Hand-over after the visit to a maker of welded sheet and tube assemblies

They need a six-axis industrial robot arm with a fibre-fed laser head, on its own stand, to weld and cut along curved seams now done by hand. They plan for 200 a year, running two shifts.

**Work**
- Payload 16 kg at the flange, head included, its centre of gravity within 100 mm of the flange. Another 10 kg of process equipment rides on the arm behind the wrist, hoses not counted.
- Reach 1,600 mm from the first axis to the flange; repeatability ±0.05 mm at the flange.

| Axis | Range, bare flange | Speed |
|---|---|---|
| 1 | ±180° | 200°/s |
| 2 | 70° back, 135° forward | 165°/s |
| 3 | 120° up, 150° down | 150°/s |
| 4 | ±210° | 450°/s |
| 5 | ±123° | 450°/s |
| 6 | ±360° | 500°/s |

**Place**
- Anchored area at most 1,100 × 1,100 mm; hoses may lie around it. The arm's foot stands 250 to 320 mm above the floor.
- Arm, stand and equipment together at most 550 kg, for their lift truck.
- Dry hall with grinding dust and weld spatter.

**Interfaces**
- Tool flange to ISO 9409-1-63-4-M6.
- Foot to match their other stands: three M16 screws on Ø470, 120° apart; two Ø12 dowels 440 apart, 90 behind the first axis.
- 400 V three-phase, 2.5 kW mean. Control cabinet and laser source stand apart and come separately.
- The fibre ends in a QBH plug. Nitrogen arrives at 6 bar. Coolant, gas, signals and fibre all reach the head from the floor.

**Operation**
- The focus must shift at least 10 mm either way.
- Spatter must not reach the lenses, and their protection must be changeable in the cell.
- The arm must hold its pose when power fails. A person at the foot must be able to free one axis at a time with the drives off.

The designer's answer:

**What full stretch asks of the shoulder**

The reach splits into 280 mm from A1 to the shoulder, 640 to the elbow, 580 to the wrist centre and 100 to the flange: 1,600 mm. The last three axes meet in one point.

The worst static case is the arm held level. I estimate the lower arm at 30 kg, the elbow with its drives at 30, the forearm at 14 and the wrist at 9. With 10 kg on the elbow and 16 kg placed 100 mm beyond the flange, A2 carries (30 × 0.32 + 30 × 0.64 + 14 × 0.90 + 9 × 1.22 + 10 × 0.64 + 16 × 1.42) × 9.81 = 800 N m. Two-shift work means that rated torque, not peak torque, has to carry this. Through 121:1, as on A1, an 8 N m motor would give about 820 N m at 85% efficiency. That leaves 20 N m, and just 2 kg of hose a metre out uses it up. A2 therefore has 140:1, which gives 8 × 140 × 0.85 = 950 N m. If my guessed masses are a tenth low, they take about 50 of the 150 N m this leaves. The rest is for the hoses, and this decides where the other motors go.

With the A5 and A6 motors and gearboxes (5.4 kg) at the wrist, they would sit about 0.77 m further out and add 41 N m. Leaving out the long drive shafts would save 17, so A2 would need 824 N m and the hoses would lose a quarter of their share. They go behind the elbow instead, and two Ø17 shafts run forward through the A4 tube. The price is play in the extra gears.

The A3 motor could sit on the elbow. I put it 370 mm down the lower arm and drive the elbow through a toothed belt, which takes 4.1 × 9.81 × 0.37 = 15 N m off A2.

**Six drives**

A1 and A2 use the same motor and the same size of reducer, but not the same ratio. A planetary gearbox with 3 arcmin of play would let the flange move 1,320 × 0.000873 = 1.2 mm about A2. I take cycloidal reducers whose own main bearings carry the joint, so no separate slewing ring is needed.

| Axis | Ratio | Motor speed at full axis speed | Static load | Rated torque |
|---|---|---|---|---|
| A1 | 121 | 4,030 rpm | none | 820 N m |
| A2 | 140 | 3,850 rpm | 800 N m | 950 N m |
| A3 | 164 | 4,100 rpm | 209 N m | 320 N m |
| A4 | 20 × 56/22 | 3,820 rpm | 31 N m | 50 N m |
| A5 | 7 × 54/9 | 3,150 rpm | 31 N m | 50 N m |
| A6 | 7 × 54/9 | 3,500 rpm | 16 N m | 25 N m |

All the motors are good for 4,500 rpm. With A2's ratio, A1 would need 4,670. A1 has only inertia to move, about 130 kg m² at full stretch. Its 1,900 N m peak gives 14.6 rad/s², so it reaches 200°/s in 0.24 s.

Every motor has a spring-applied brake. On A2 it holds 12 × 140 = 1,680 N m. Release buttons and an enable button on the base lift one brake at a time from a fused 24 V supply.

In the wrist, each drive shaft turns a spur pair, then a 9:54 bevel pair in its own cheek. The A5 ring gear tilts the hand. The A6 ring gear turns a cross shaft and a mitre pair to the flange. Ground shims set mounting distances and bearing preload. The cross shaft turns with A5 and A6 together, so the controller has to cancel A5 out of A6.

**A full turn with a hard stop**

A fixed A1 stop 40 mm wide, met by a 30 mm cam at 239 mm radius, would block 8.4° on each side and leave ±171°. I let the stop slide instead. The cam pushes a dog in a slotted lid 42 mm to either side before it loads a polyurethane buffer. At 180° the dog needs 35 mm, so the range is clear.

**Links and stand**

At 200 a year, sand casting suits the hollow links: cups, ducts and bosses come in one piece, and only the seats are milled. The moving links are A356, heat-treated to T6. Walls are mostly 7 to 12 mm, with 1.2° of draft. In the lower arm, the box section near the elbow has a modulus of more than 100,000 mm³ away from its openings. Even the full peak of A2, which its amplifier limits to 2,200 N m, gives less than 22 MPa there. The sections through the openings, with their notches and fatigue, are still to be worked out.

Nine M12 screws clamp that arm to the A2 reducer. At 30 kN each they hold 9 × 30 × 0.15 × 0.062 = 2.5 kN m by friction, 14% above that peak. A torque wrench can scatter by more, so the way of tightening has to be settled. Hardened washers spread the load on the aluminium to 175 MPa.

The base does not move, so it is cast iron. I estimate 8.5 kN m on the mounting in a hard stop. The base column, Ø184 with a 14 mm wall, then sees 29 MPa, and the most loaded of the three M16 foot screws 24 kN. The pedestal is a welded Ø406.4 × 10 tube on a 1,000 mm floor plate. With anchors 880 mm apart, a moment along the diagonal pulls one of them with 8.5 / (2 × 0.62) = 7 kN. The pedestal's top is faced, tapped and reamed after welding, because heat would move the dowel holes.

Flat covers, brackets and boxes are laser-cut sheet; the rear cover is cast. Shafts and hubs are turned 42CrMo4, ground at their seats. Motors, reducers, gears, bearings, seals and optics are bought.

**Cables, hoses and the head**

The arm's harness lies as a loose coil round the base column, which winds and opens with A1. It then runs through the carousel and up a duct in the lower arm. A 1,200 mm free length in conduit takes up A3. Behind the elbow, a rolling loop round a drum takes up A4.

The process hoses stay outside, because the largest is 74 mm across. They are gripped at the carousel, at the equipment box on the elbow, at a mast and at the head. Each has spare length for the axes that it crosses.

In the head, a 75 mm lens collimates the beam and a 150 mm lens focuses it. Screwing the fibre receiver 4 mm moves the focus by 4 × (150/75)² = 16 mm. A glass slide in a drawer keeps spatter off the lower lens.

**Building and servicing it**

The harness is coiled into the open base before the carousel closes it, then led on through each link as that is fitted. The wrist is built and shimmed on the bench and slides into the forearm as one unit. Its gearboxes are clamped to the shafts through key holes. Both belts are tightened by sliding their motor plates. Cup covers, a hand-hole cover and the rear cover give access later.

**Check against the brief**

- Reach: met, 1,600 mm. Axis ranges with a bare flange: met, except that A3's isn't shown. As the elbow folds back, the equipment box's lid passes the end of the A3 motor by only 1.6 mm, to be checked on the first arm. Tolerances can use that up; they must be added up, and the box moved out if they do. The upright head limits A5 to 95° up and 90° down, or 110° up with A6 turned 55° aside. Lying across the wrist, it leaves about ±70°. The cell's collision check must keep to this.
- Speeds: met for each axis alone. A5 and A6 turning in the adding direction share 4,500 / 42 = 107 rpm, or 643°/s.
- Payload: the ratings carry 16 kg. At full stretch, A2 has 150 of its 950 N m in hand for the hoses and for errors in my guessed masses. Holding that pose for long is to be tested. I estimate the head at 9 kg, to be weighed.
- Elbow equipment: met. Shelf and box 5.5, mast and guide 1.5, valves and controller 1.5 and fittings 0.8 make about 9.3 kg of the 10, without hoses.
- Repeatability: to be tested. I expect 1.7 arcmin of play in A5 and 3.1 in A6. At the nozzle, 270 mm from A5, the first alone is 0.13 mm. At the flange it is 0.05 mm, half the band allowed; the share of A1 to A4 has yet to be added.
- Mass: met, estimated at 465 kg of 550. Anchored area: met, 1,000 mm square of 1,100. Foot height: met, 280 mm, within 250 to 320.
- Foot pattern, tool flange, QBH plug and 400 V supply: met. But the foot's dowel holes are reamed together with this stand's, so their spacing needs a tolerance to suit the other stands. Coolant, gas and signals from the floor to the head: met. Fibre: missed, because of its bend in the equipment box (see two-shift life). Nitrogen at 6 bar: met. The fittings take 10, but a blocked nozzle puts the full pressure on the glass slide. At 2 mm thick it would see 1.19 × 0.6 × (12.5 / 2)² = 28 MPa, and fused silica breaks at about 50. The slide is therefore 4 mm thick: 28 / 2² = 7 MPa.
- Focus: met, 16 mm either way, for a beam up to 17 mm wide at the lens. At the far end, a wider one would touch the nozzle's Ø5 bore, whose upper end then lies 44 mm before the focus. Lens protection: met, by the drawer.
- Holding without power: met. The brakes hold 1,680, 738, 102, 84 and 84 N m on A2 to A6, over twice the static loads. Freeing one axis: met while the cabinet supplies 24 V, though tilting a freed A5 also turns the flange. Any freed axis but A1 can sink, so the arm and head must be propped first.
- Mean power of 2.5 kW: to be tested. The motors' ratings add up to 8.2 kW, but they do not all run at full load together.
- Two-shift life: missed for the fibre, to be tested for the rest. At the ends of the ranges the hoses bend to less than half their usual radius and will wear early if every cycle goes there. A laser fibre bent so tightly can burn through its hose, and in the equipment box it turns back at a radius of about 80 mm in every pose. It must be led past the box in a wide bend; where its hose is gripped there, and how much spare length A3 asks of it, has to be worked out. With the head on, the controller must keep to poses that leave every hose its usual radius; the range this costs has to be worked out too.
- Dust and spatter: missed at the base, the lower arm and the head, where spatter can burn through the bare PU hoses; they need sleeves. The gear rooms are sealed. A strip of flocked foam rubber on the base's rim closes the 2 mm gap under the carousel; how long it lasts is to be tested. A slit foam block, packed round the harness, has to close the carousel's 116 × 63 mm window between the coil and the open well of the A1 motor; it isn't in the model yet. The steel strip that rides on the stop dog covers the lid's slot only near the middle. With A1 at 180° it leaves 92 − (100 − 35) = 27 mm open, so it has to be 280 mm long instead of 200. The soft putty for the hole of the A3 motor's cable isn't in the model either. Silicone closes the edges of the hand-hole cover, the rear cover and the connection box. The covers of the lower arm's two cups have no gaskets, so the arm is not IP65 and grinding dust can reach the A3 belt. The cups need a rim to carry gaskets. Its shape has to be worked out, because the belt's window leaves only 2 mm of metal under the elbow cover's seat.
- Still open: the reducers' peak and tilting ratings, against about 1.1 kN m of static tilt on A1, and a full-speed run into the A1 stop, about 790 J. Over the buffer's 30 mm stroke that is 26 kN on average, which buffer and dog must be shown to bear. Some heavy places in the castings, such as the carousel's cam, are fed through thinner metal; the first ones will be X-rayed there.
- Cost: not costed.

**Before this arm meets dust and laser light**

The model that follows lacks the cups' rims with their gaskets, the longer strip over the stop lid's slot, the foam block and putty, the sleeves on the head's hoses, and the fibre's way past the box. All of these hold up its release, and the laser stays off until the controller keeps the hose limits.

design.py (build123d, millimetres) builds the pieces and their assembly, and ends with product, the parts list, where each made piece names the folder of its shop programs. Its other words: bodies: what moves as one, the first standing still; joins: how the copies of a body hold; joints: a tree, each at 0 in the pose drawn; stops: copies that meet at the end of a range; couples: gears, screws, belts and cables; followers: pushed along until they touch; order: each copy with the way it comes from, and how far; show: about six seconds of the product at work; stands: false if it is held, hung or bolted down; mounted: what a wall, door or bench holds; pushed: stays until it is moved on; yearly: how many are made in a year; spec: the ratings, loads, sizes and flows of such a product; drives: what moves each axis; tools: tool points with their payload; harnesses: wires and cables with their ends, holds and runs, cut to length; tolerances: datums, sizes and fits that matter, by piece. Part 1 of 5:

FILE: design.py
"""Six-axis industrial robot of the 16 kg class on its pedestal, dressed for laser work."""
import math
from functools import cache
from typing import NamedTuple

from build123d import *


O, X, Y, Z = Vector(0, 0, 0), Vector(1, 0, 0), Vector(0, 1, 0), Vector(0, 0, 1)

# ---------------------------------------------------------------- axes and pose
STAND_H = 280
A2 = Vector(280, 0, 400)  # shoulder, from the middle of the foot
A3 = Vector(0, 0, 640)  # elbow, from the shoulder
FOREARM_L, HAND_L = 580, 100
SWING, LEAN, DIP = 7, 20.5, 40  # A1 from straight ahead, lower arm from upright, forearm below level
TWIST = 90  # A6 from its zero mark; its range lies evenly about the pose in which the hoses are not wound round the wrist

FLOOR = Rot(0, 0, -SWING)
CAROUSEL = Pos(0, 0, STAND_H)
BASE = CAROUSEL * FLOOR
ARM = CAROUSEL * Pos(A2) * Rot(0, LEAN, 0)
ELBOW = ARM * Pos(A3) * Rot(0, DIP - LEAN, 0)
WRIST = ELBOW * Pos(FOREARM_L, 0, 0)
HAND = WRIST * Rot(0, -DIP, 0)
HEAD = HAND * Pos(HAND_L, 0, 0)

DRAFT, STOCK = 1.2, 3  # on sand castings
FIT, LARGE_FIT = 0.04, 0.12  # come off the diameter of a spigot
PRESS = 0.02  # comes off a bore in aluminium for a bearing that only its seat holds
JOURNAL = 0.01  # the interference of a bearing on a steel shaft (k5), or in a steel bore
HUB_FIT = 0.012  # the interference of a keyed hub, and of the bearings beside it (k6)
SHIM = 1  # ground shims come in steps of 0.01, from 0.7 to 1.3; the fitter measures each stack and picks one
LEAD = 0.5  # lead-in chamfer
COARSE = {3: 0.5, 4: 0.7, 5: 0.8, 6: 1, 8: 1.25, 10: 1.5, 12: 1.75, 16: 2}
CLINCH_HOLE = 5.4  # for a self-clinching nut M4
CLEAR = {3: 3.4, 4: 4.5, 5: 5.5, 6: 6.6, 8: 9, 10: 11, 12: 13.5, 16: 17}


# ---------------------------------------------------------------- modelling aids
def seat(at, way):
    """The plane through a point that faces the given way."""
    return Plane(at, x_dir=(Y if abs(way.X) > 0.9 else X).project_to_plane(Plane(O, z_dir=way)), z_dir=way)


def put(at, way, turn=0):
    return seat(at, way).location * Rot(0, 0, turn)


def ring(at, way, pcd, angles, start=0):
    """Points on a bolt circle: so many evenly spaced, or at the listed angles."""
    angles = [360 * k / angles for k in range(angles)] if isinstance(angles, int) else angles
    return [seat(at, way).from_local_coords(polar(pcd / 2, start + a)) for a in angles]


def grid(at, way, across, along):
    return [seat(at, way).from_local_coords((u / 2, v / 2)) for u in sorted({-across, across}) for v in sorted({-along, along})]


def oblong(u0, u1, v0, v1, r=0):
    return [(u0, v0, r), (u1, v0, r), (u1, v1, r), (u0, v1, r)]


def mirrored(half):
    return half + [(-p[0], *p[1:]) for p in half[::-1] if p[0]]


def bevelled(corners):
    """Corners are (u, v), (u, v, radius) or (u, v, -chamfer); this works the chamfers out."""
    out = []
    for before, p, after in zip([corners[-1], *corners], corners, [*corners[1:], corners[0]]):
        if len(p) > 2 and p[2] < 0:
            out += [tuple(p[i] - (q[i] - p[i]) * p[2] / math.dist(p[:2], q[:2]) for i in (0, 1)) for q in (before, after)]
        else:
            out.append(p)
    return out


def outline(corners, plane=Plane.XY):
    corners = bevelled(corners)
    if sum(p[0] * q[1] - p[1] * q[0] for p, q in zip(corners, corners[1:] + corners[:1])) < 0:
        corners.reverse()
    with BuildSketch(plane) as sketch:
        Polygon(*[p[:2] for p in corners], align=None)
        for p in corners:
            if len(p) > 2 and p[2]:
                fillet(sketch.vertices().sort_by_distance((p[0], p[1], 0))[0], p[2])
    return sketch.sketch


def turned(profile, at=O, way=Z, mode=Mode.ADD):
    """Revolves corners of (radius, height) about an axis."""
    plane = seat(at, way)
    revolve(outline(profile, Plane(at, plane.x_dir, -plane.y_dir)), Axis(at, way), mode=mode)


def prism(corners, plane, start, end, taper=0, mode=Mode.ADD):
    face = outline(corners, plane.offset(start)).face()
    extrude(face if end > start else -face, abs(end - start), taper=taper, mode=mode)


def rods(points, way, d, length, mode=Mode.ADD):
    add([Solid.make_cylinder(d / 2, length, seat(p, way)) for p in points], mode=mode)


def sleeve(bore, d, z0, z1, edge=LEAD):
    return [(bore / 2, z0, -edge * bool(bore)), (d / 2, z0, -edge), (d / 2, z1, -edge), (bore / 2, z1, -edge * bool(bore))]


def roof(at, way):
    """Trims what lies beyond a ridge in the parting plane y = 0, so that an end face has draft in both halves."""
    drop = 400 * math.tan(math.radians(DRAFT))
    prism(mirrored([(0, 0), (400, -drop), (400, 200)]), Plane(at, Y, Y.cross(way)), -500, 500, mode=Mode.SUBTRACT)


def blend(builder, radius, where=lambda p: True):
    """Rounds the seams that the last feature made with the body."""
    fillet([edge for edge in builder.new_edges if where(edge.center())], radius)


class Facing(NamedTuple):
    """A milled face, round (size is a diameter) or oblong; inner is left uncut, as a hole or a spigot."""
    at: Vector
    way: Vector
    size: float | tuple
    inner: float = 0
    stock: float = STOCK
    cutter: float = 18

    def waste(self):
        with BuildSketch(seat(self.at, self.way)) as face:
            if isinstance(self.size, tuple):
                RectangleRounded(*self.size, self.cutter / 2)
            else:
                Circle(self.size / 2)
            if self.inner:
                Circle(self.inner / 2, mode=Mode.SUBTRACT)
        return [Solid.extrude(face.sketch.face(), self.way * (self.stock + 1))]


class Bore(NamedTuple):
    """A round seat with a flat floor and a lead-in; raw is the hole that is there already."""
    at: Vector
    way: Vector
    d: float
    depth: float
    raw: float = 0
    lead: float = LEAD

    def waste(self):
        return Holes([self.at], self.way, self.d, self.depth, sink=self.lead and self.d + 2 * self.lead).waste()


class Holes(NamedTuple):
    """Holes from a face: through, blind, tap, ream, or flat (a flat floor: spot faces and counterbores); sink is a countersink's diameter."""
    at: list
    way: Vector
    d: float
    depth: float
    kind: str = "through"
    pitch: float = 0
    sink: float = 0

    def waste(self):
        r = self.d / 2
        mouth = [(r, 0, r - self.sink / 2), (self.sink / 2, 0, 0)] if self.sink else [(r, 0, 0)]
        hole = Solid.revolve(Face(Wire.make_polygon([O, (0, 0, -self.depth), (r, 0, -self.depth), *mouth])), 360, Axis.Z)
        return [put(p, self.way) * hole for p in self.at]

    def then(self, d, depth, kind="through"):
        """The holes that go on from the floor of these."""
        return Holes([p - self.way * self.depth for p in self.at], self.way, d, depth, kind)

    def places(self, frame, lift=0):
        return [frame * put(p + self.way * lift, self.way) for p in self.at]

    def backs(self, frame):
        """The places of nuts behind these holes."""
        return [frame * put(p - self.way * self.depth, -self.way) for p in self.at]

    def threads(self, male=False):
        return [{"male": male, "d": self.d, "pitch": self.pitch or COARSE[self.d], "from": p, "to": p - self.way * self.depth} for p in self.at]


class Notch(NamedTuple):
    """Half of a zero mark: a slot that runs in from a rim. At the axis's zero, a gauge blade drops into both halves."""
    at: Vector
    way: Vector
    out: Vector
    length: float
    depth: float = 4
    width = 3

    def waste(self):
        with BuildSketch(Plane(self.at + self.out * self.length / 2 + self.way, self.out, self.way)) as slot:
            SlotCenterToCenter(self.length, self.width)
        return [Solid.extrude(slot.sketch.face(), self.way * -(self.depth + 1))]


def notch(at, way, r, angle, length, depth=4):
    """A radial notch in a face, from this radius outward."""
    return Notch(ring(at, way, 2 * r, [angle])[0], way, ring(O, way, 2, [angle])[0], length, depth)


def machine(features):
    if features:
        add([solid for feature in features for solid in feature.waste()], mode=Mode.SUBTRACT)


def core_print(at, way, width):
    """A square print that keys a core in the mould; way is the pull."""
    prism(oblong(-width / 2, width / 2, -width / 2, width / 2), seat(at, way), 0, 28, 3)


def finished(skin, core, features):
    """A casting: the skin less its core, then machined."""
    with BuildPart() as casting:
        add(skin)
        add(core, mode=Mode.SUBTRACT)
        machine(features)
    return casting.part


def lathe_part(profile, features=()):
    with BuildPart() as part:
        turned(profile)
        machine(features)
    return part.part


def plate(shape, thickness, features=(), windows=()):
    """A flat piece on z = 0: shape is a diameter or a list of corners."""
    with BuildPart() as part:
        if isinstance(shape, list):
            prism(shape, Plane.XY, 0, thickness)
        else:
            rods([O], Z, shape, thickness)
        for window in windows:
            prism(window, Plane.XY, 0, thickness, mode=Mode.SUBTRACT)
        machine(features)
    return part.part


# ---------------------------------------------------------------- sizes of the bought drives
class Reducer(NamedTuple):
    """A cycloidal reducer; lengths run back from its output face."""
    flange: float
    spigot: float
    output: float
    front: float
    back: float
    length: float
    case_pcd: float
    case_screw: int
    out_pcd: float
    out_screw: int

    def case_points(self, at, way):
        return ring(at, way, self.case_pcd, 12, 15)

    def out_points(self, at, way):
        return ring(at, way, self.out_pcd, 9)

    def case_taps(self, at, way):
        return Holes(self.case_points(at, way), way, self.case_screw, 2 * self.case_screw + 1, "tap")


class Motor(NamedTuple):
    """A servomotor with a square flange."""
    square: float
    length: float
    spigot: float
    pcd: float
    screw: int
    shaft: float
    shaft_l: float
    flange: float = 10

    def points(self, at, way, turn=0):
        return ring(at, way, self.pcd, 4, 45 + turn)

    def taps(self, at, way, depth):
        return Holes(self.points(at, way), way, self.screw, depth, "tap")


MAIN_GEAR = Reducer(221, 186, 160, 16, 34, 80, 204, 10, 124, 12)  # A1 and A2
ELBOW_GEAR = Reducer(159, 128, 110, 14, 30, 60, 144, 8, 84, 10)
MAIN_MOTOR = Motor(105, 215, 95, 115, 8, 19, 40)
ELBOW_MOTOR = Motor(90, 135, 80, 100, 6, 14, 38, 8)
ROLL_MOTOR = Motor(70, 120, 50, 75, 5, 11, 23, 7)
WRIST_MOTOR = Motor(60, 122, 50, 70, 4, 11, 23, 7)
MAIN_STACK, MOTOR_WALL = 100, 18  # from a main reducer's output face to its motor's seat; the wall under that seat
INPUT_SEAL = (30, 47, 7)


def grease_taps(at, way):
    return Holes(ring(at, way, 134, 2, 90), way, 10, MOTOR_WALL, "tap", 1)


def main_motor_seat(at, way):
    return [Facing(at, way, 162, 36, cutter=63), Bore(at, way, MAIN_MOTOR.spigot, 4, 40), Bore(at - way * 4, way, INPUT_SEAL[1], 8, 40),
            MAIN_MOTOR.taps(at, way, MOTOR_WALL), grease_taps(at, way)]


# ---------------------------------------------------------------- base
BASE_R, BASE_H, BASE_WALL, FOOT_R, FOOT_H = 210, 190, 12, 218, 28
FOOT_PCD, DOWEL_X, DOWEL_SPAN = 470, -90, 440
LUG, LUG_ANGLES = [(190, -72), (262, -34), (262, 34), (190, 72)], (0, 117, -117)
NECK_X, NECK_W, NECK_PAD_X = -280, 144, -245  # the cast neck inside the connection box
TROUGH_Z, COLUMN_R, COLUMN_WALL, COLUMN_ROOT = FOOT_H, 92, 14, 16  # the foot runs on under the trough and carries the column, round which the harness coils
SKIRT_Z = BASE_H + 2
SKIRT_SEAL = (398, 406, SKIRT_Z - BASE_H)  # a strip on the base's rim closes the gap under the carousel; it lies inside the zero marks
A1_FACE = Z * (SKIRT_Z - MAIN_GEAR.back)
LOOP_R, LOOP_ANGLE = 160, 140  # where the A1 coil is clamped
SADDLE_SPAN = 44
FOOT_SPOTS = Holes(ring(Z * (FOOT_H + 1), Z, FOOT_PCD, 3), Z, 34, 3, "flat")
FOOT_DOWELS = Holes(grid(X * DOWEL_X, -Z, 0, DOWEL_SPAN), -Z, 12, FOOT_H + 1, "ream", sink=13)
A1_SPOTS = Holes(MAIN_GEAR.out_points(A1_FACE - Z * 20, -Z), -Z, 22, 3, "flat")
LID_TAPS = Holes(grid(Vector(-238, 0, BASE_H), Z, 56, 260), Z, 8, 18, "tap")
NECK_TAPS = [Holes(grid(Vector(NECK_PAD_X, 0, 94) + way * NECK_W, way, 0, 68), way, 5, 12, "tap") for way in (Y, -Y)]
DOG_BUFFER, SHOULDER_BUFFER, ELBOW_BUFFER = (50, 50, 10), (30, 45, 8), (25, 20, 6)  # polyurethane buffers: diameter, length and stud
DOG_BUFFER_TAPS = [Holes([Vector(-242, 0, 163) + way * NECK_W], way, DOG_BUFFER[2], 32, "tap") for way in (-Y, Y)]  # through bosses inside the neck
A1_MARK = -112
BOARD_AT, BOARD_HOLES = Vector(-247, -54, TROUGH_Z + 2), (40, 90)
BOARD_SPOTS = Holes(grid(BOARD_AT + Z * 3, Z, *BOARD_HOLES), Z, 20, 3, "flat")
TROUGH_SPOTS = Holes([Vector(*polar(LOOP_R + s * SADDLE_SPAN / 2, LOOP_ANGLE), TROUGH_Z + 5) for s in (-1, 1)], Z, 22, 3, "flat")
EARTH_SPOT = Holes([Vector(-256, 20, TROUGH_Z + 5)], Z, 22, 3, "flat")
BOND_SPOT = Holes([Vector(*polar(229, -127.5), FOOT_H + 1)], Z, 22, 3, "flat")  # for the bonding lead to the floor plate
BOARD_RELIEFS, TROUGH_RELIEFS = [Holes([Vector(p.X, p.Y) for p in at], -Z, 14, 14, "flat") for at in (BOARD_SPOTS.at, TROUGH_SPOTS.at + EARTH_SPOT.at)]  # the taps come from below
BASE_CUTS = [
    Facing(X * -10, -Z, (600, 530), cutter=63), FOOT_DOWELS, A1_SPOTS,
    BOARD_RELIEFS, TROUGH_RELIEFS, BOARD_RELIEFS.then(3, BOARD_AT.Z - BOARD_RELIEFS.depth, "tap"), TROUGH_RELIEFS.then(5, TROUGH_Z + 2 - TROUGH_RELIEFS.depth, "tap"),
    Holes([Vector(p.X, p.Y) for p in BOND_SPOT.at], -Z, 5, FOOT_H - 2, "tap"),
    Facing(Z * BASE_H, Z, 470, 344, cutter=63), Facing(Vector(-215, 0, BASE_H), Z, (170, 330), cutter=63),
    Bore(A1_FACE + Z * 4, Z, MAIN_GEAR.output, 4, 56), Holes(MAIN_GEAR.out_points(A1_FACE, Z), Z, CLEAR[12], 20),
    FOOT_SPOTS, FOOT_SPOTS.then(CLEAR[16], FOOT_H - 2), LID_TAPS, BOARD_SPOTS, TROUGH_SPOTS, EARTH_SPOT, BOND_SPOT, notch(Z * BASE_H, Z, BASE_R - 5, A1_MARK, 6), *NECK_TAPS, *DOG_BUFFER_TAPS]


@cache
def foot_outline():
    with BuildSketch() as foot:
        Circle(FOOT_R)
        for angle in LUG_ANGLES:
            add(outline(LUG), rotation=angle)
        fillet([v for v in foot.vertices() if abs(v.Y) > 1], 20)
    return foot.sketch


@cache
def base_skin():
    with BuildPart() as skin:
        turned([(0, 0), (BASE_R + 2, 0), (BASE_R - 2, BASE_H + STOCK), (0, BASE_H + STOCK)])
        prism(oblong(NECK_X - 10, -100, 1 - NECK_W, NECK_W - 1), Plane.XY, -STOCK, BASE_H + STOCK, DRAFT)
        prism(oblong(NECK_X - 10, NECK_PAD_X + 20, -NECK_W - 6, NECK_W + 6), Plane.XY, -STOCK, BASE_H + STOCK, DRAFT)
        extrude(Pos(0, 0, -STOCK) * foot_outline(), FOOT_H + STOCK, taper=3)
    return skin.part


@cache
def base_cores():
    inside, top = BASE_R - BASE_WALL, BASE_H + STOCK
    with BuildPart() as cheeks:  # these leave the box's pads without draft
        prism(oblong(NECK_X - 40, NECK_PAD_X + 20, -165, 165), Plane.XY, -STOCK, BASE_H + STOCK, DRAFT)
        prism(oblong(NECK_X, 0, -NECK_W, NECK_W), Plane.XY, -STOCK, top, mode=Mode.SUBTRACT)
    with BuildPart() as trough:
        turned([(0, A1_FACE.Z + 4), (COLUMN_R, A1_FACE.Z + 4), (COLUMN_R, TROUGH_Z, COLUMN_ROOT), (inside + 2, TROUGH_Z, 8), (inside - 3, top), (0, top)])
        prism(oblong(NECK_X - 5, -212, -123, 123, 4), Plane.XY, TROUGH_Z, top, 0.8)
        prism(oblong(-105, 105, TROUGH_Z, 150, 10), Plane.YZ, -230, -150)  # window into the connection box
        prism(oblong(NECK_X - 40, NECK_X + 2, -165, 165), Plane.XY, -STOCK, top, DRAFT)
        add(cheeks.part)
        core_print(Z * top, Z, 260)
        for spots in (BOARD_SPOTS, TROUGH_SPOTS, EARTH_SPOT):
            rods([p - Z for p in spots.at], -Z, spots.d - 6, 6, Mode.SUBTRACT)
        for taps in DOG_BUFFER_TAPS:
            rods([taps.at[0] - taps.way * taps.depth], taps.way, DOG_BUFFER[0], 16, Mode.SUBTRACT)
    with BuildPart() as column:
        turned([(0, -STOCK), (COLUMN_R - COLUMN_WALL, -STOCK), (COLUMN_R - COLUMN_WALL, A1_FACE.Z - 19, 6), (30, A1_FACE.Z - 19), (30, A1_FACE.Z + 4), (0, A1_FACE.Z + 4)])
        core_print(Z * -STOCK, -Z, 110)
    return [trough.part, column.part]


def make_base():
    return finished(base_skin(), base_cores(), BASE_CUTS)


def make_trough_liner():
    """The A1 coil slides on it."""
    return plate(2 * (BASE_R - BASE_WALL - 10), 2, [Holes([Z * 2], Z, 2 * (COLUMN_R + COLUMN_ROOT + 1), 2), Holes([Vector(p.X, p.Y, 2) for p in TROUGH_SPOTS.at], Z, 18, 2)])


# ---------------------------------------------------------------- carousel
WELL_R, WELL_BORE, RIM_Z, HUMP_W, HUMP_Z = 135, 120, 352, 70, 343
DRUM_R, DRUM_BACK = 140, 95
A2_FACE = A2 - Y * 135
DRUM_FACE = A2_FACE + Y * MAIN_GEAR.back
A1_SEAT, A2_SEAT = A1_FACE + Z * MAIN_STACK, A2_FACE + Y * MAIN_STACK
A1_CASE_TAPS, A2_CASE_TAPS = MAIN_GEAR.case_taps(Z * SKIRT_Z, -Z), MAIN_GEAR.case_taps(DRUM_FACE, -Y)
SIDE_PAD = Vector(10, -141, 306)  # load pad on the well, where the arm's conduit leaves
SIDE_PAD_TAPS = Holes(grid(SIDE_PAD, -Y, 68, 44), -Y, 8, 17, "tap")
WELL_OUTLET = Holes([SIDE_PAD], -Y, 36, 26, "tap", 1.5)
DECK_SPOTS = Holes([Vector(p.X, -p.Y, 231) for p in TROUGH_SPOTS.at], -Z, 18, 3, "flat")
DECK_TAPS = DECK_SPOTS.then(5, 11, "tap")
STOP_R, STOP_Y, STOP_RIB, LUG_FLARE = 135, -120, (181, 294), 18  # the A2 buffers lie on a rib round the drum, their middles at these angles; the arm's lug meets them squarely
A2_BUFFER_TAPS = [Holes([middle - way * SHOULDER_BUFFER[1] / 2], way, SHOULDER_BUFFER[2], 16, "tap")
                  for middle, way in zip(ring(A2 + Y * STOP_Y, -Y, 2 * STOP_R, STOP_RIB), ring(O, -Y, 2, (STOP_RIB[0] - 90, STOP_RIB[1] + 90)))]
WELL_TAP = Holes([Vector(-26, WELL_R, 334)], Y, 12, 21, "tap")  # for a lifting eye
A2_MARK = 210
CAM_R, CAM_W = 246, 15  # the cam that meets the A1 stop dog
CAROUSEL_CUTS = [
    Facing(Z * SKIRT_Z, -Z, 470, 344, 7, 63), Facing(Z * SKIRT_Z, -Z, 270, 144, cutter=63), Bore(Z * SKIRT_Z, -Z, MAIN_GEAR.spigot, 11, 178), A1_CASE_TAPS, DECK_SPOTS, DECK_TAPS,
    *main_motor_seat(A1_SEAT, Z),
    Facing(DRUM_FACE, -Y, 226, 172), Bore(DRUM_FACE, -Y, MAIN_GEAR.spigot, 11, 178), A2_CASE_TAPS, Facing(SIDE_PAD + Z * 6, -Y, (116, 92)), SIDE_PAD_TAPS, WELL_OUTLET,
    *main_motor_seat(A2_SEAT, Y), *A2_BUFFER_TAPS, WELL_TAP, notch(Z * SKIRT_Z, -Z, BASE_R - 5, -A1_MARK, 8), notch(A2 + Y * (STOP_Y - 16), -Y, STOP_R - 18, A2_MARK, 36)]


def drafted(corners, y0, y1):
    """A side outline drawn out to both sides of the parting plane."""
    with BuildPart() as body:
        prism(corners, Plane.XZ, 0, -y0, DRAFT)
        prism(corners, Plane.XZ, 0, -y1, DRAFT)
    return body.part


@cache
def carousel_skin():
    skirt = [(0, 170), (BASE_R, 170), (BASE_R, 236, 22), (182, 256, 40), (WELL_R, 263, 8), (WELL_R, 500), (0, 500)]
    with BuildPart() as hump:
        turned([(0, 200), (BASE_R - 1, 200), (BASE_R - 1, 400), (0, 400)])
        add(drafted(oblong(-260, -100, 210, HUMP_Z), -HUMP_W, HUMP_W), mode=Mode.INTERSECT)
        fillet([e for e in hump.edges() if e.center().Z > 230 and e.center().X < -120 and abs(e.center().Y) > 1], 8)
    with BuildPart() as rib:
        with BuildSketch(seat(A2 - Y * 90, -Y)):
            with BuildLine():
                CenterArc((0, 0), STOP_R, STOP_RIB[0], STOP_RIB[1] - STOP_RIB[0])
            trace(line_width=SHOULDER_BUFFER[0])
            with Locations([Rot(0, 0, a) * Pos(STOP_R, 0) for a in STOP_RIB]):
                Rectangle(60, SHOULDER_BUFFER[1] - 0.6, mode=Mode.SUBTRACT)
        extrude(amount=16 - STOP_Y - 90, taper=DRAFT)
    with BuildPart() as skin:
        turned(skirt)
        add(drafted([(0, 228), (215, 228), (322, 254), (300, 500), (0, 500)], -97, 90))  # neck
        blend(skin, 8, lambda p: abs(p.Y) > 80 and p.Z > 228.5)
        add(drafted([(-260, 150), (400, 150), (400, 470), (170, 470), (24, RIM_Z, 70), (-260, RIM_Z)], -220, 220), mode=Mode.INTERSECT)
        roof(Z * (SKIRT_Z - 6), -Z)
        turned([(0, DRUM_FACE.Y - STOCK), (DRUM_R - 2, DRUM_FACE.Y - STOCK), (DRUM_R, 0), (DRUM_R - 2, DRUM_BACK, 5), (0, DRUM_BACK)], A2, Y)
        blend(skin, 5, lambda p: p.Y < -80)
        add(hump.part)
        blend(skin, 8)
        add(rib.part)
        prism(oblong(-47, 47, -35, 35, 6), seat(SIDE_PAD, -Y), -30, STOCK, DRAFT)
        blend(skin, 3)
        prism(oblong(-96, -60, 207, 260, 4), Plane.XZ, 100, 202, DRAFT)  # pad over the A1 zero mark
        add(drafted([(200, 207), (CAM_R, 207), (CAM_R, 240), (200, 240)], -CAM_W, CAM_W))
    return skin.part


@cache
def carousel_core():
    seat_z, inside = A1_SEAT.Z, BASE_R - BASE_WALL
    with BuildPart() as hump:
        rods([Z * 215], Z, 2 * inside - 4, HUMP_Z - 228)
        prism(oblong(12 - HUMP_W, HUMP_W - 12, 200, HUMP_Z - 14, 8), Plane.YZ, -220, -90, mode=Mode.INTERSECT)
        rods([O], Z, 2 * WELL_R - 6, seat_z + 8, Mode.SUBTRACT)
    with BuildPart() as neck:
        prism([(90, 240), (213, 240), (290, 270), (280, 400), (165, 449), (90, 388, 8)], Plane.XZ, -77, 84)
        turned([(0, 200), (BASE_R, 200), (BASE_R, 236, 22), (182, 258, 30), (WELL_R - 2, 262, 6), (WELL_R - 2, 500), (0, 500)], mode=Mode.SUBTRACT)
        rods([A2_SEAT + Y * STOCK], -Y, 2 * DRUM_R - 4, 90, Mode.SUBTRACT)
        prism(oblong(-60, 60, 270, 385, 30), Plane.YZ, 95, 150)  # window from the well
    with BuildPart() as core:
        turned([(0, 140), (inside, 140), (inside, 229, 14), (177, 244, 28), (116, 248, 8), (116, SKIRT_Z - STOCK), (90, SKIRT_Z - STOCK), (90, seat_z - MOTOR_WALL, 3), (21, seat_z - MOTOR_WALL),
                (21, seat_z + STOCK), (77, seat_z + STOCK), (83, seat_z - 3), (WELL_BORE, seat_z - 3, 10), (WELL_BORE, 520), (0, 520)])
        roof(Z * (SKIRT_Z - 6), -Z)
        add(drafted(oblong(-135, 135, 150, SKIRT_Z - 4), -40, 40))
        roof(Z * 480, Z)
        y = A2_SEAT.Y
        turned([(0, -150), (88, -150), (90, y - MOTOR_WALL, 3), (21, y - MOTOR_WALL), (21, y + STOCK), (77, y + STOCK), (83, y - 3), (104, y - 3, 6), (104, -72, 8), (DRUM_R - 13, -72, 8),
                (DRUM_R - 12, 0), (DRUM_R - 15, 135), (0, 135)], A2, Y)
        add([hump.part, neck.part])
        rods([p + Z for p in DECK_SPOTS.at], Z, 14, 20, Mode.SUBTRACT)
    return core.part


def make_carousel():
    return finished(carousel_skin(), carousel_core(), CAROUSEL_CUTS)


# ---------------------------------------------------------------- lower arm; depths run outward from the robot's middle plane
ARM_IN, ARM_PART, ARM_OUT, ARM_WALL = 160, 195, 295, 8
LOW_CUP_R, TOP_CUP_R, DUCT_W, DUCT_FLOOR = 118, 98, 43, 240
BEAM = [(20, 95), (330, 80), (620, 69)]  # height and half width
ARM_FACE = Y * A2_FACE.Y
A3_FACE = A3 - Y * 122
CUP_FACE = A3_FACE - Y * ELBOW_GEAR.back
A3_CENTRES = 370
A3_SEAT = Vector(0, -198, A3.Z - A3_CENTRES)
A3_CASE_TAPS = ELBOW_GEAR.case_taps(CUP_FACE, Y)
A3_PLATE_T, A3_PLATE_SCREWS, A3_TAKE_UP = 6, (72, 120), 5  # the motor's plate slides this far each way, to lay the belt on and tighten it
A3_PLATE_TAPS = Holes(grid(A3_SEAT, Y, *A3_PLATE_SCREWS), Y, 6, 11, "tap")
A3_STOP, A3_STOP_SCREWS = put(CUP_FACE, Y, 15), grid(X * 88, Z, 0, 18)
A3_STOP_TAPS = Holes([(A3_STOP * Pos(p)).position for p in A3_STOP_SCREWS], Y, 8, 19, "tap")
A2_SPOTS = Holes(MAIN_GEAR.out_points(ARM_FACE - Y * 20, -Y), -Y, 22, 3, "flat")
A2_WASHER = (13, 20, 2)  # ISO 7092, hardened: it spreads the preload of a class 12.9 screw on the casting
LOW_COVER, TOP_COVER = (Y * -196, 208, 176), (A3 - Y * 234, 170, 144)  # seat, diameter, screw circle
COVER_ANGLES = (30, 150, 270)
COVER_SPOTS = [Holes(ring(at - Y * STOCK, -Y, pcd, [a * s for a in COVER_ANGLES]), -Y, 22, STOCK, "flat") for (at, _, pcd), s in ((LOW_COVER, 1), (TOP_COVER, -1))]
COVER_TAPS = [spots.then(5, 12, "tap") for spots in COVER_SPOTS]
DUCT_CLAMP_Z, DUCT_SCREWS = (150, 497), (58, 16)
DUCT_HOLES = Holes([p for z in DUCT_CLAMP_Z for p in grid(Vector(0, -ARM_OUT, z), -Y, *DUCT_SCREWS)], -Y, CLEAR[4], ARM_WALL + 1)
LOAD_TAPS = Holes(grid(Vector(0, -ARM_OUT, 162), -Y, 64, 68), -Y, 6, ARM_WALL, "tap")  # for an additional load
A3_LEAD_HOLE = Holes([A3_SEAT - Z * 65], Y, 18, DUCT_FLOOR + A3_SEAT.Y + 1)
A3_SEAL_SEAT = Bore(A3 - Y * 186, Y, INPUT_SEAL[1], 8, 40)
A3_GREASE_SPOTS = Holes(ring(A3 - Y * 200, -Y, 96, 2), -Y, 22, 4, "flat")
A3_GREASE_TAPS = A3_GREASE_SPOTS.then(10, 12, "tap")._replace(pitch=1)
ARM_CUTS = [
    Bore(ARM_FACE + Y * 4, Y, MAIN_GEAR.output, 4, 56), Holes(MAIN_GEAR.out_points(ARM_FACE, Y), Y, CLEAR[12], 20),
    Facing(CUP_FACE, Y, 226, 100, cutter=63), Bore(CUP_FACE, Y, ELBOW_GEAR.spigot, 9, 120), A3_CASE_TAPS, A3_STOP_TAPS, Facing(A3_SEAL_SEAT.at, Y, 72, 30, 2), A3_SEAL_SEAT,
    Facing(A3_SEAT, Y, (96, 160)), A3_PLATE_TAPS, A3_LEAD_HOLE, notch(ARM_FACE + Y * 4, Y, LOW_CUP_R - 6, -A2_MARK, 8), notch(CUP_FACE, Y, TOP_CUP_R - 6, -90, 8), LOAD_TAPS,
    A2_SPOTS, *COVER_SPOTS, *COVER_TAPS, DUCT_HOLES, A3_GREASE_SPOTS, A3_GREASE_TAPS]


def across_arm(half, z):
    return outline(mirrored([(p[0], -p[1], *p[2:]) for p in half]), Plane.XY.offset(z))


@cache
def lower_arm_skin():
    with BuildPart() as skin:
        loft([across_arm([(w - 2, ARM_IN, 24), (w, ARM_PART), (w - 2, 229, w / 2 - 20), (DUCT_W + 2, DUCT_FLOOR, 8), (DUCT_W, ARM_OUT, 5)], z) for z, w in BEAM])
        for at, r, face in ((O, LOW_CUP_R, -ARM_FACE.Y - 4), (A3, TOP_CUP_R, -CUP_FACE.Y - STOCK)):
            turned([(0, face), (r - 1.2, face), (r, ARM_PART), (r - 2.5, ARM_OUT + 20), (0, ARM_OUT + 20)], at, -Y)
        prism([(-200, -130), (-ARM_OUT, 112), (-ARM_OUT, 529), (-241, 750), (-340, 750), (-340, -130)], Plane.YZ, -130, 130, mode=Mode.SUBTRACT)  # both cups are cut aslant
        lug = [(r * math.tan(math.radians(LUG_FLARE)) - 22.7, r, 3) for r in (114, 150)]
        prism(mirrored(lug), Plane.XZ, ARM_IN + 6, 107, DRAFT)  # A2 stop lug
    return skin.part


@cache
def lower_arm_core():
    inside = DUCT_W - 7
    with BuildPart() as beam:
        loft([across_arm([(w - 9, ARM_IN + ARM_WALL, 18), (w - 9, 222, w / 2 - 26), (inside, DUCT_FLOOR - 7)], z) for z, w in BEAM])
        for at, r in ((O, LOW_CUP_R), (A3, TOP_CUP_R)):
            rods([at], -Y, 2 * r, ARM_OUT, Mode.SUBTRACT)
        prism(oblong(-58, 58, -90, 90, 16), seat(A3_SEAT, Y), -11, 40, mode=Mode.SUBTRACT)
    with BuildPart() as core:
        turned([(0, 100), (29, 100), (30, 154), (LOW_CUP_R - 10, 154, 10), (LOW_CUP_R - 9, ARM_PART), (LOW_CUP_R - 12, 325), (0, 325)], O, -Y)
        turned([(0, 120), (60, 120), (61.5, 184, 3), (20, 184), (20, 197), (TOP_CUP_R - 8, 197, 6), (TOP_CUP_R - 11, 325), (0, 325)], A3, -Y)
        for spots in COVER_SPOTS:
            rods(spots.at, Y, 18, 50, Mode.SUBTRACT)
        add(beam.part)
        prism(oblong(-inside, inside, 7 - ARM_OUT, -DUCT_FLOOR, 3), Plane.XY, 80, 570)  # conduit duct
        prism(mirrored([(inside + 1, 531, 10), (inside + 1, 548), (62, 582)]), Plane.XZ, DUCT_FLOOR, 325, DRAFT)  # its mouth in the upper cup
        prism(oblong(-34, 34, 8 - DUCT_FLOOR, -203, 3), Plane.XY, 520, 570)  # belt window
        prism(oblong(-34, 34, -192, -172, 8), Plane.XY, 90, 140)
        prism(oblong(-50, 50, -82, 82, 10), seat(A3_SEAT, Y), STOCK, 60, DRAFT)  # motor pocket
        rods([A3_SEAT + Y * 5], -Y, 74, 22)
    return core.part


def make_lower_arm():
    return finished(lower_arm_skin(), lower_arm_core(), ARM_CUTS)


A3_MOTOR_TAPS = ELBOW_MOTOR.taps(Z * A3_PLATE_T, Z, A3_PLATE_T)


def make_a3_motor_plate():
    """The gap in its lower end lets the motor's plug back off."""
    slots = [oblong(p.X - 3.3, p.X + 3.3, p.Y - A3_TAKE_UP - 3.3, p.Y + A3_TAKE_UP + 3.3, 3.2) for p in grid(O, Z, *A3_PLATE_SCREWS)]
    return plate(mirrored([(46, -74, 9), (46, 74, 9), (17, 74, 3), (17, 48, 12)]), A3_PLATE_T, [Holes([Z * A3_PLATE_T], Z, ELBOW_MOTOR.spigot + 0.2, A3_PLATE_T), A3_MOTOR_TAPS], slots)


# ---------------------------------------------------------------- elbow housing
ELBOW_BACK, ELBOW_FRONT, ELBOW_R = X * -80, X * 70, 114
ELBOW_FACE, HAND_HOLE, HAND_HOLE_D = Y * A3_FACE.Y, Y * 114, 110
PAD_Z, PADS = 121, ((-50, 63), (50, 38))  # load pads: place and half length
PAD_TAPS = Holes([Vector(-50, y, PAD_Z) for y in (-40, 0, 40)] + [Vector(50, 0, PAD_Z)], Z, 8, 17, "tap")
A4_CENTRES = 158.05  # from the belt's length
CHIN = Vector(-40, 0, -A4_CENTRES)
CHIN_SCREWS = (88, 40)
CHIN_TAPS = Holes(grid(CHIN, -X, *CHIN_SCREWS), -X, 6, 14, "tap")
PLATE_PILOT, PLATE_PCD = 192, 206
PLATE_TAPS = Holes(ring(ELBOW_BACK, -X, PLATE_PCD, 6), -X, 6, 15, "tap")
FOREARM_PILOT = 182
FOREARM_SPOTS = Holes(ring(ELBOW_FRONT - X * 16, -X, 156, 6, 30), -X, 18, 3, "flat")
A3_SPOTS = Holes(ELBOW_GEAR.out_points(ELBOW_FACE + Y * 22, Y), Y, 22, 3, "flat")
HAND_HOLE_TAPS = Holes(ring(HAND_HOLE, Y, 123, 4, 45), Y, 5, 11, "tap")
FRONT_WAY, REAR_WAY = Vector(ELBOW_FRONT.X - 3, -68, 8), Vector(ELBOW_BACK.X, *polar(95, 145))  # where the harness passes the two walls
A4_LEAD_TAP = Holes([Vector(36, -54, -116)], -Z, 16, 38, "tap", 1.5)
A3_CAM_Y = 149
ELBOW_CUTS = [
    Facing(ELBOW_FRONT, X, 230, 90, 5, 63), Bore(ELBOW_FRONT, X, FOREARM_PILOT, 3, 100), Holes([p + X * 13 for p in FOREARM_SPOTS.at], X, CLEAR[8], 13), Holes([FRONT_WAY], X, 22, 13),
    Facing(ELBOW_BACK, -X, 270, 144, 5, 63), Bore(ELBOW_BACK, -X, PLATE_PILOT, 5, 184), PLATE_TAPS, FOREARM_SPOTS, Bore(REAR_WAY, -X, 22, 24, lead=0),
    Facing(CHIN - Z * 7, -X, (132, 90), stock=4), Bore(CHIN, -X, 66, 11), CHIN_TAPS,
    Bore(ELBOW_FACE - Y * 4, -Y, ELBOW_GEAR.output, 4, 40), Holes(ELBOW_GEAR.out_points(ELBOW_FACE, -Y), -Y, CLEAR[10], 22),
    Facing(HAND_HOLE, Y, 150, 100), HAND_HOLE_TAPS, A3_SPOTS,
    *[Facing(Vector(x, 0, PAD_Z), Z, (36, 2 * half + 16)) for x, half in PADS], PAD_TAPS,
    Holes([A4_LEAD_TAP.at[0] - Z * 4], -Z, 26, 4, "flat"), A4_LEAD_TAP, notch(Y * -A3_CAM_Y, -Y, 80, 90, 36)]


@cache
def elbow_housing_skin():
    with BuildPart() as chin:
        prism(mirrored([(0, -205), (56, -203, 16), (57, -125), (66, -70)]), Plane.YZ, -60, 30)
        roof(X * (CHIN.X - 4), -X)
        roof(X * 14, X)
    with BuildPart() as skin:
        turned([(0, -90), (ELBOW_R, -90), (ELBOW_R - 1, 0, 400), (104, 80), (0, 80)], O, X)
        roof(ELBOW_BACK - X * 5, -X)
        roof(ELBOW_FRONT + X * 5, X)
        turned([(0, ELBOW_FACE.Y - 4), (66.5, ELBOW_FACE.Y - 4), (69, 0), (66.7, HAND_HOLE.Y + STOCK), (0, HAND_HOLE.Y + STOCK)], O, Y)
        blend(skin, 5)
        add(chin.part)
        blend(skin, 5)
        add(drafted(oblong(5, 53, A4_LEAD_TAP.at[0].Z - STOCK, -60, 8), -71, 10))
        for x, half in PADS:
            prism(mirrored([(0, x - 13), (half, x - 11.5, 11), (half, x + 11.5, 11), (0, x + 13)]), Plane.YX, -70, -PAD_Z - 5)
        roof(Z * (PAD_Z + STOCK), Z)
        prism(mirrored([(26, 80.5, 3), (38.5, 102, 3), (0, 116, 100)]), Plane.XZ, 30, A3_CAM_Y, DRAFT)  # A3 stop cam
        prism(mirrored([(22, 54), (24, 84), (0, 92)]), Plane.XZ, 30, 122, DRAFT)
    return skin.part


@cache
def elbow_housing_core():
    with BuildPart() as core:
        turned([(0, -130), (93, -130), (93, -60), (105, -56, 3), (104, 0), (97, 55, 6), (52, 55), (52, 120), (0, 120)], O, X)
        roof(X * -120, -X)
        roof(X * 110, X)
        rods([ELBOW_FACE + Y * 21], -Y, 130, 20, Mode.SUBTRACT)
        turned([(0, -155), (21, -155), (22, ELBOW_FACE.Y + 21), (57, ELBOW_FACE.Y + 21, 3), (57, -60), (50, 0), (HAND_HOLE_D / 2 + 1, 70), (HAND_HOLE_D / 2 - 0.5, 150), (0, 150)], O, Y)
        prism(mirrored([(36, -194, 20), (38, -140), (58, -70)]), Plane.YZ, CHIN.X + 10, 3)
        for x, half in PADS:
            prism(oblong(-14, 14, 98, 120, 4), Plane.YZ, x - 14, x + 14, mode=Mode.SUBTRACT)
    return core.part


def make_elbow_housing():
    return finished(elbow_housing_skin(), elbow_housing_core(), ELBOW_CUTS)


# ---------------------------------------------------------------- forearm
ROOT, MOUTH = ELBOW_FRONT - X * 3, X * 450
LIP = MOUTH - X  # the wrist turns clear of it
FRONT_BEARING, FRONT_BEARING_X, ROLL_SEAL = (100, 125, 13), 419, (132, 140, 6)
FOREARM_INLET = Holes([Vector(215, -104, 0)], -Y, 36, 14, "tap", 1.5)
FOREARM_VENT = Holes([Vector(138, -91, 26)], -Y, 10, 18, "tap", 1)  # plugged; purge air can be let in here
FOREARM_CUTS = [
    Facing(ROOT, -X, 230, 104, 5, 63), Facing(ROOT + X * 5, -X, FOREARM_PILOT + 40, FOREARM_PILOT - LARGE_FIT, 5), Holes([p + X * 13 for p in FOREARM_SPOTS.at], -X, 8, 18, "tap"),
    Facing(LIP, X, 210, 74, 5, 63), Bore(LIP, X, ROLL_SEAL[1], 6.5, 118), Bore(LIP - X * 6.5, X, 135, 10.5, 118, 0), Bore(MOUTH - X * 18, X, FRONT_BEARING[1] - PRESS, 14, 118),
    Facing(FOREARM_INLET.at[0], -Y, 70), FOREARM_INLET, Facing(FOREARM_VENT.at[0], -Y, 36), FOREARM_VENT, notch(LIP, X, 73.5, 0, 4)]


@cache
def forearm_skin():
    with BuildPart() as blister:
        prism([(-10, 0), (-72, 0), (-72, 54, 28), (-10, 55.5)], Plane.YZ, 380, 460)
        roof(X * 395, -X)
    with BuildPart() as skin:
        turned([(0, 55), (94, 55), (94, 78, 4), (89, 86, 20), (70, 405, 60), (75, 428, 20), (75, 460), (0, 460)], O, X)
        add(blister.part)
        roof(ROOT - X * 5, -X)
        roof(LIP + X * 5, X)
        turned([(0, -50), (36, -50), (35, -12, 3), (29, -12), (28, STOCK), (0, STOCK)], FOREARM_INLET.at[0], -Y)
        blend(skin, 6)
        turned([(0, -20), (12.5, -20), (12, STOCK), (0, STOCK)], FOREARM_VENT.at[0], -Y)
    return skin.part


@cache
def forearm_core():
    with BuildPart() as core:
        turned([(0, 20), (82, 20), (82, 86), (63, 400), (60, 410), (60, 500), (0, 500)], O, X)
        roof(X * 30, -X)
        roof(X * 490, X)
        for p in FOREARM_SPOTS.at:
            add(Solid.make_cone(11, 7, 45, seat(p + X * 10, X)), mode=Mode.SUBTRACT)
        turned([(0, -60), (27, -60), (27, -22, 6), (19, -13), (0, -13)], FOREARM_INLET.at[0], -Y)
    return core.part


def make_forearm():
    return finished(forearm_skin(), forearm_core(), FOREARM_CUTS)


# ---------------------------------------------------------------- wrist half, drawn as the one at +y
# The wrist is packed with grease, and its joint faces get flange sealant; neither is drawn
CHEEK_R, CHEEK_IN, CHEEK_OUT = 66, 25, 81
WRIST_BACK, WRIST_W, WRIST_H, WRIST_CORNER, WRIST_BULGE = X * -100, 73, 50, 42, 26
NOSE_X, NOSE_R, TILT_R, NECK_H, TILT_RANGE = 67, 45, 55, 34, 123
RING_SEAL, CHEEK_BEARING, CHEEK_BEARING_Y = (110, 120, 5), (20, 42, 12), 63
PINION_Y, PINION_BEARING, PINION_BORE_L = 50, (15, 35, 11.75), 41
CONE_W, CUP_W = 11, 10  # the two rings of a tapered roller bearing 30202
SPUR_MODULE, SPUR_TEETH = 1.5, 19
SHAFT_R = 30.5  # the two drive shafts stand this far from A4
SHAFT_ANGLE = math.degrees(math.acos((SHAFT_R**2 + PINION_Y**2 - (SPUR_MODULE * SPUR_TEETH) ** 2) / (2 * SHAFT_R * PINION_Y)))
WRIST_SCREWS = (107, 56)
JOIN_AT = Vector(-91, 0, 39)
JOIN_SPOT = Holes([JOIN_AT + Y * 66], Y, 11, 44, "flat")
JOIN_DOWELS = Holes(grid(X * -90, -Y, 0, 30), -Y, 6, 9, "ream", sink=6.8)
BACK_DOWEL = Holes([WRIST_BACK + Vector(0, 24, -22)], -X, 6, 9, "ream", sink=6.8)
TILT_BUFFERS = Holes(grid(X * -66, -Y, 0, 50), -Y, 10, 15, "flat")
CAP_D = 36
CHEEK_SPOT = Holes([Vector(-45, WRIST_W + 2, -15)], Y, 16, 5, "flat")
CHEEK_TAP = CHEEK_SPOT.then(10, 22, "tap")._replace(pitch=1)  # to fill the bevel gears' room with grease
WRIST_CUTS = [
    Facing(X * -80, -Y, (70, 120)), JOIN_DOWELS,
    Bore(Y * CHEEK_IN, -Y, RING_SEAL[1], RING_SEAL[2] + LEAD, 108), Bore(Y * (CHEEK_BEARING_Y - 1), -Y, CHEEK_BEARING[1], CHEEK_BEARING[2] + 1 + SHIM, 28),
    *[notch(Y * CHEEK_IN, -Y, CHEEK_R - 2, a, 4) for a in (90, 270)],
    Holes([JOIN_AT], -Y, CLEAR[6], 23), Holes([Vector(JOIN_AT.X, 0, -JOIN_AT.Z)], -Y, 6, 16, "tap"), TILT_BUFFERS,
    Facing(Y * CHEEK_OUT, Y, 70, 24), Bore(Y * CHEEK_OUT, Y, CAP_D, 7, 28), JOIN_SPOT, CHEEK_SPOT, CHEEK_TAP,
    Facing(WRIST_BACK + Y * 36, -X, (110, 140), stock=4, cutter=63), Bore(WRIST_BACK + Y * PINION_Y, -X, PINION_BEARING[1], PINION_BORE_L),
    Bore(WRIST_BACK + Vector(PINION_BORE_L, PINION_Y), -X, 31, 21, lead=0), Holes([p for p in grid(WRIST_BACK, -X, *WRIST_SCREWS) if p.Y > 0], -X, 6, 14, "tap"), BACK_DOWEL]


@cache
def wrist_half_skin():
    with BuildPart() as skin:
        turned([(0, CHEEK_IN), (CHEEK_R, CHEEK_IN), (CHEEK_R - 0.4, 41), (CHEEK_R - 2, 50, 4), (30, CHEEK_OUT), (29, CHEEK_OUT + STOCK), (0, CHEEK_OUT + STOCK)], O, Y)
        loft([outline([(-STOCK, WRIST_H - 0.6), (CHEEK_IN, WRIST_H), (WRIST_W, WRIST_H - 1, WRIST_CORNER), (WRIST_W, 1 - WRIST_H, corner), (CHEEK_IN, -WRIST_H), (-STOCK, 0.6 - WRIST_H)], Plane.YZ.offset(x))
              for x, corner in ((-110, WRIST_BULGE), (-72, WRIST_BULGE), (-56, WRIST_CORNER), (-10, WRIST_CORNER))], ruled=True)
        prism([(-103, -10), (-104, CHEEK_IN), (-102.5, 90), (-120, 90), (-120, -10)], Plane.XY, -60, 60, mode=Mode.SUBTRACT)
        prism(oblong(-97, -55, -10, 10, 3), Plane.XZ, 5 - WRIST_W, -WRIST_W - 2, 5)  # name pad, with a raised border
        prism(oblong(-94, -58, -7, 7, 2), Plane.XZ, -WRIST_W - 2, -WRIST_W - 1, 10, Mode.SUBTRACT)
    return skin.part


@cache
def wrist_half_core():
    """The gear room in the cheek, and the room that the hand sweeps."""
    with BuildPart() as core:
        turned([(0, -25), (62, -25), (63, CHEEK_IN), (57, CHEEK_IN), (57, 44, 3), (37, CHEEK_BEARING_Y - 1, 3), (15, CHEEK_BEARING_Y - 1), (14, 110), (0, 110)], O, Y)
        for side in (1, -1):
            way = ring(O, Y, 2, [side * (TILT_RANGE + 3)])[0]
            rods([way * (NOSE_X - 0.5)], way, 2 * NOSE_R + 3, 45)
            prism(oblong(20, NOSE_X + 2, -NECK_H - 2, NECK_H + 2), Plane(O, way, Y), -10, CHEEK_IN)
    return core.part


def make_wrist_half():
    return finished(wrist_half_skin(), wrist_half_core(), WRIST_CUTS)


TUBE_BACK, TUBE_WALL_X, TUBE_FLANGE_X, TUBE_PILOTS = X * -5, 13, 440, (26, 86)
SHAFTS = [Vector(0, *polar(SHAFT_R, SHAFT_ANGLE + a)) for a in (0, 180)]  # A5, A6
SHOULDER_X = FRONT_BEARING_X + FRONT_BEARING[2]
TUBE_JOURNAL_R = (FRONT_BEARING[0] - FIT) / 2  # slides into the bearing, which is pressed into the forearm beforehand
TUBE_TURNED = [(FRONT_BEARING[0] / 2 - 1, FRONT_BEARING_X - 7), (TUBE_JOURNAL_R, FRONT_BEARING_X - 4), (TUBE_JOURNAL_R, SHOULDER_X), (53, SHOULDER_X), (53, TUBE_FLANGE_X),
               (ROLL_SEAL[0] / 2 - 1, TUBE_FLANGE_X), (ROLL_SEAL[0] / 2, TUBE_FLANGE_X + 2), (ROLL_SEAL[0] / 2, MOUTH.X + 8)]


def about_a4(x, pcd, angles):
    """A bolt circle that turns with A4; angles count from the A5 shaft."""
    return ring(X * x, X, pcd, angles, SHAFT_ANGLE)


TUBE_TAPS = Holes(about_a4(TUBE_BACK.X, 60, (60, 120, 240, 300)), -X, 8, TUBE_WALL_X - TUBE_BACK.X, "tap")
TUBE_CUTS = [
    Facing(TUBE_BACK, -X, 130, 0, 5, 63), Bore(TUBE_BACK, -X, TUBE_PILOTS[0], 19, 20, 1), Holes([p + TUBE_BACK for p in SHAFTS], -X, 20, 21), TUBE_TAPS,
    Facing(MOUTH, X, 190, 64, 5, 63), Bore(MOUTH, X, TUBE_PILOTS[1], 4, 80), Holes(grid(MOUTH, X, *WRIST_SCREWS), X, CLEAR[6], 15)]


@cache
def roll_tube_skin():
    with BuildPart() as skin:
        turned([(0, -15), (47, -15), (47, FRONT_BEARING_X - 12, 10), (52.5, FRONT_BEARING_X), (56, SHOULDER_X - 2), (68.5, TUBE_FLANGE_X - 1), (68.5, 460), (0, 460)], O, X)
        roof(TUBE_BACK - X * 4, -X)
        roof(MOUTH + X * 4, X)
    return skin.part

@cache
def roll_tube_core():
    with BuildPart() as core:
        turned([(0, -50), (10.5, -50), (10.5, TUBE_WALL_X), (41, TUBE_WALL_X, 1.5), (41, 500), (0, 500)], O, X)
        roof(X * -45, -X)
        roof(X * 495, X)
    return core.part


def make_roll_tube():
    with BuildPart() as tube:
        add(finished(roll_tube_skin(), roll_tube_core(), TUBE_CUTS))
        turned([*TUBE_TURNED, (80, TUBE_TURNED[-1][1]), (80, TUBE_TURNED[0][1])], O, X, Mode.SUBTRACT)
    return tube.part


# ---------------------------------------------------------------- tilting body, flange and the gears of the wrist
TILT_W, TILT_ROOM, HUB_Y, NOSE_FACE, NOSE_BORE = 23.5, 76, 48.5, X * 81.8, 36
FLANGE_BEARING, FLANGE_BEARING_X, FLANGE_SEAL = (40, 65, 10), 72, (46, 57, 4)
TAIL_BEARING, HUB_BEARING, HUB_SEAL, NEEDLE_BEARING, SHAFT_BEARING = (12, 24, 6), (35, 55, 10), (42, 55, 5), (20, 37, 17), (15, 32, 9)
MITRE_FRONT, MITRE_SHOULDER, MITRE_BACK = 19.5, 32, 42.5
NEEDLE_X, HUB_NOSE = MITRE_BACK + SHIM, MITRE_SHOULDER + HUB_BEARING[2] + SHIM
RING_PCD, RING_ANGLES = 94, (45, 90, 135, 225, 270, 315)
RING_SPOTS = Holes(ring(Y * -TILT_W, -Y, RING_PCD, RING_ANGLES), -Y, 9.5, 9.5, "flat")
NOSE_TAPS = Holes(ring(NOSE_FACE, X, 73, 6, 30), X, 4, 9, "tap")
OIL_SPOT = Holes([X * (-TILT_R - 1)], -X, 16, 3, "flat")
OIL_TAP = Holes([X * (2 - TILT_R)], -X, 10, 19, "tap", 1)
TILT_CUTS = [
    Facing(Y * TILT_W, Y, 122, 60), Bore(Y * TILT_W, Y, TILT_ROOM, 43, 46), Bore(Y * -19.5, Y, 62, 2.5, 46, 0), Bore(Y * -22, Y, 58, 4, 46, 0), notch(Y * TILT_W, Y, TILT_R - 1.5, 270, 4),
    Facing(Y * -TILT_W, -Y, 122, 67, 6), Facing(Y * -HUB_Y, -Y, 80, 36), Bore(Y * -HUB_Y, -Y, 51, HUB_Y - 25, 46, 0), Bore(Y * -HUB_Y, -Y, HUB_BEARING[1], HUB_Y - MITRE_SHOULDER + SHIM, 51),
    RING_SPOTS, RING_SPOTS.then(CLEAR[5], 2 * TILT_W - RING_SPOTS.depth),
    Facing(NOSE_FACE, X, 126, 0, 5, 63), Bore(NOSE_FACE, X, NOSE_BORE, 50, lead=0), Bore(NOSE_FACE, X, FLANGE_BEARING[1] - PRESS, NOSE_FACE.X - FLANGE_BEARING_X, NOSE_BORE),
    Bore(X * FLANGE_BEARING_X, X, 57, 1, NOSE_BORE, 0), Bore(X * (FLANGE_BEARING_X - 1), X, 47, 1.5, NOSE_BORE, 0), NOSE_TAPS,
    Bore(X * (FLANGE_BEARING_X - 2.5), X, NEEDLE_BEARING[1] - 1.5 * PRESS, FLANGE_BEARING_X - 2.5 - NEEDLE_X, NOSE_BORE), OIL_SPOT, OIL_TAP]


@cache
def tilting_body_skin():
    with BuildPart() as nose:
        rods([X * 60], X, 2 * NOSE_R, 30)
        roof(X * NOSE_X, -X)
        roof(NOSE_FACE + X * 4, X)
    with BuildPart() as skin:
        w = TILT_W + STOCK
        turned([(0, -HUB_Y - STOCK), (32, -HUB_Y - STOCK), (32.6, -w - 3), (35.6, -w), (TILT_R - 0.6, -w), (TILT_R, 0), (TILT_R - 0.6, w), (0, w)], O, Y)
        add([drafted(oblong(30, NOSE_X + 4, -NECK_H, NECK_H), 0.5 - TILT_W, TILT_W - 0.5), nose.part])
    return skin.part


@cache
def tilting_body_core():
    with BuildPart() as core:
        back, front = -HUB_Y - STOCK, TILT_W + STOCK
        turned([(0, back), (23, back), (23.6, -23), (35, -15), (35.5, 0), (35, front), (0, front)], O, Y)
        core_print(Y * back, -Y, 30)
        core_print(Y * front, Y, 48)
    return core.part


def make_tilting_body():
    return finished(tilting_body_skin(), tilting_body_core(), TILT_CUTS)
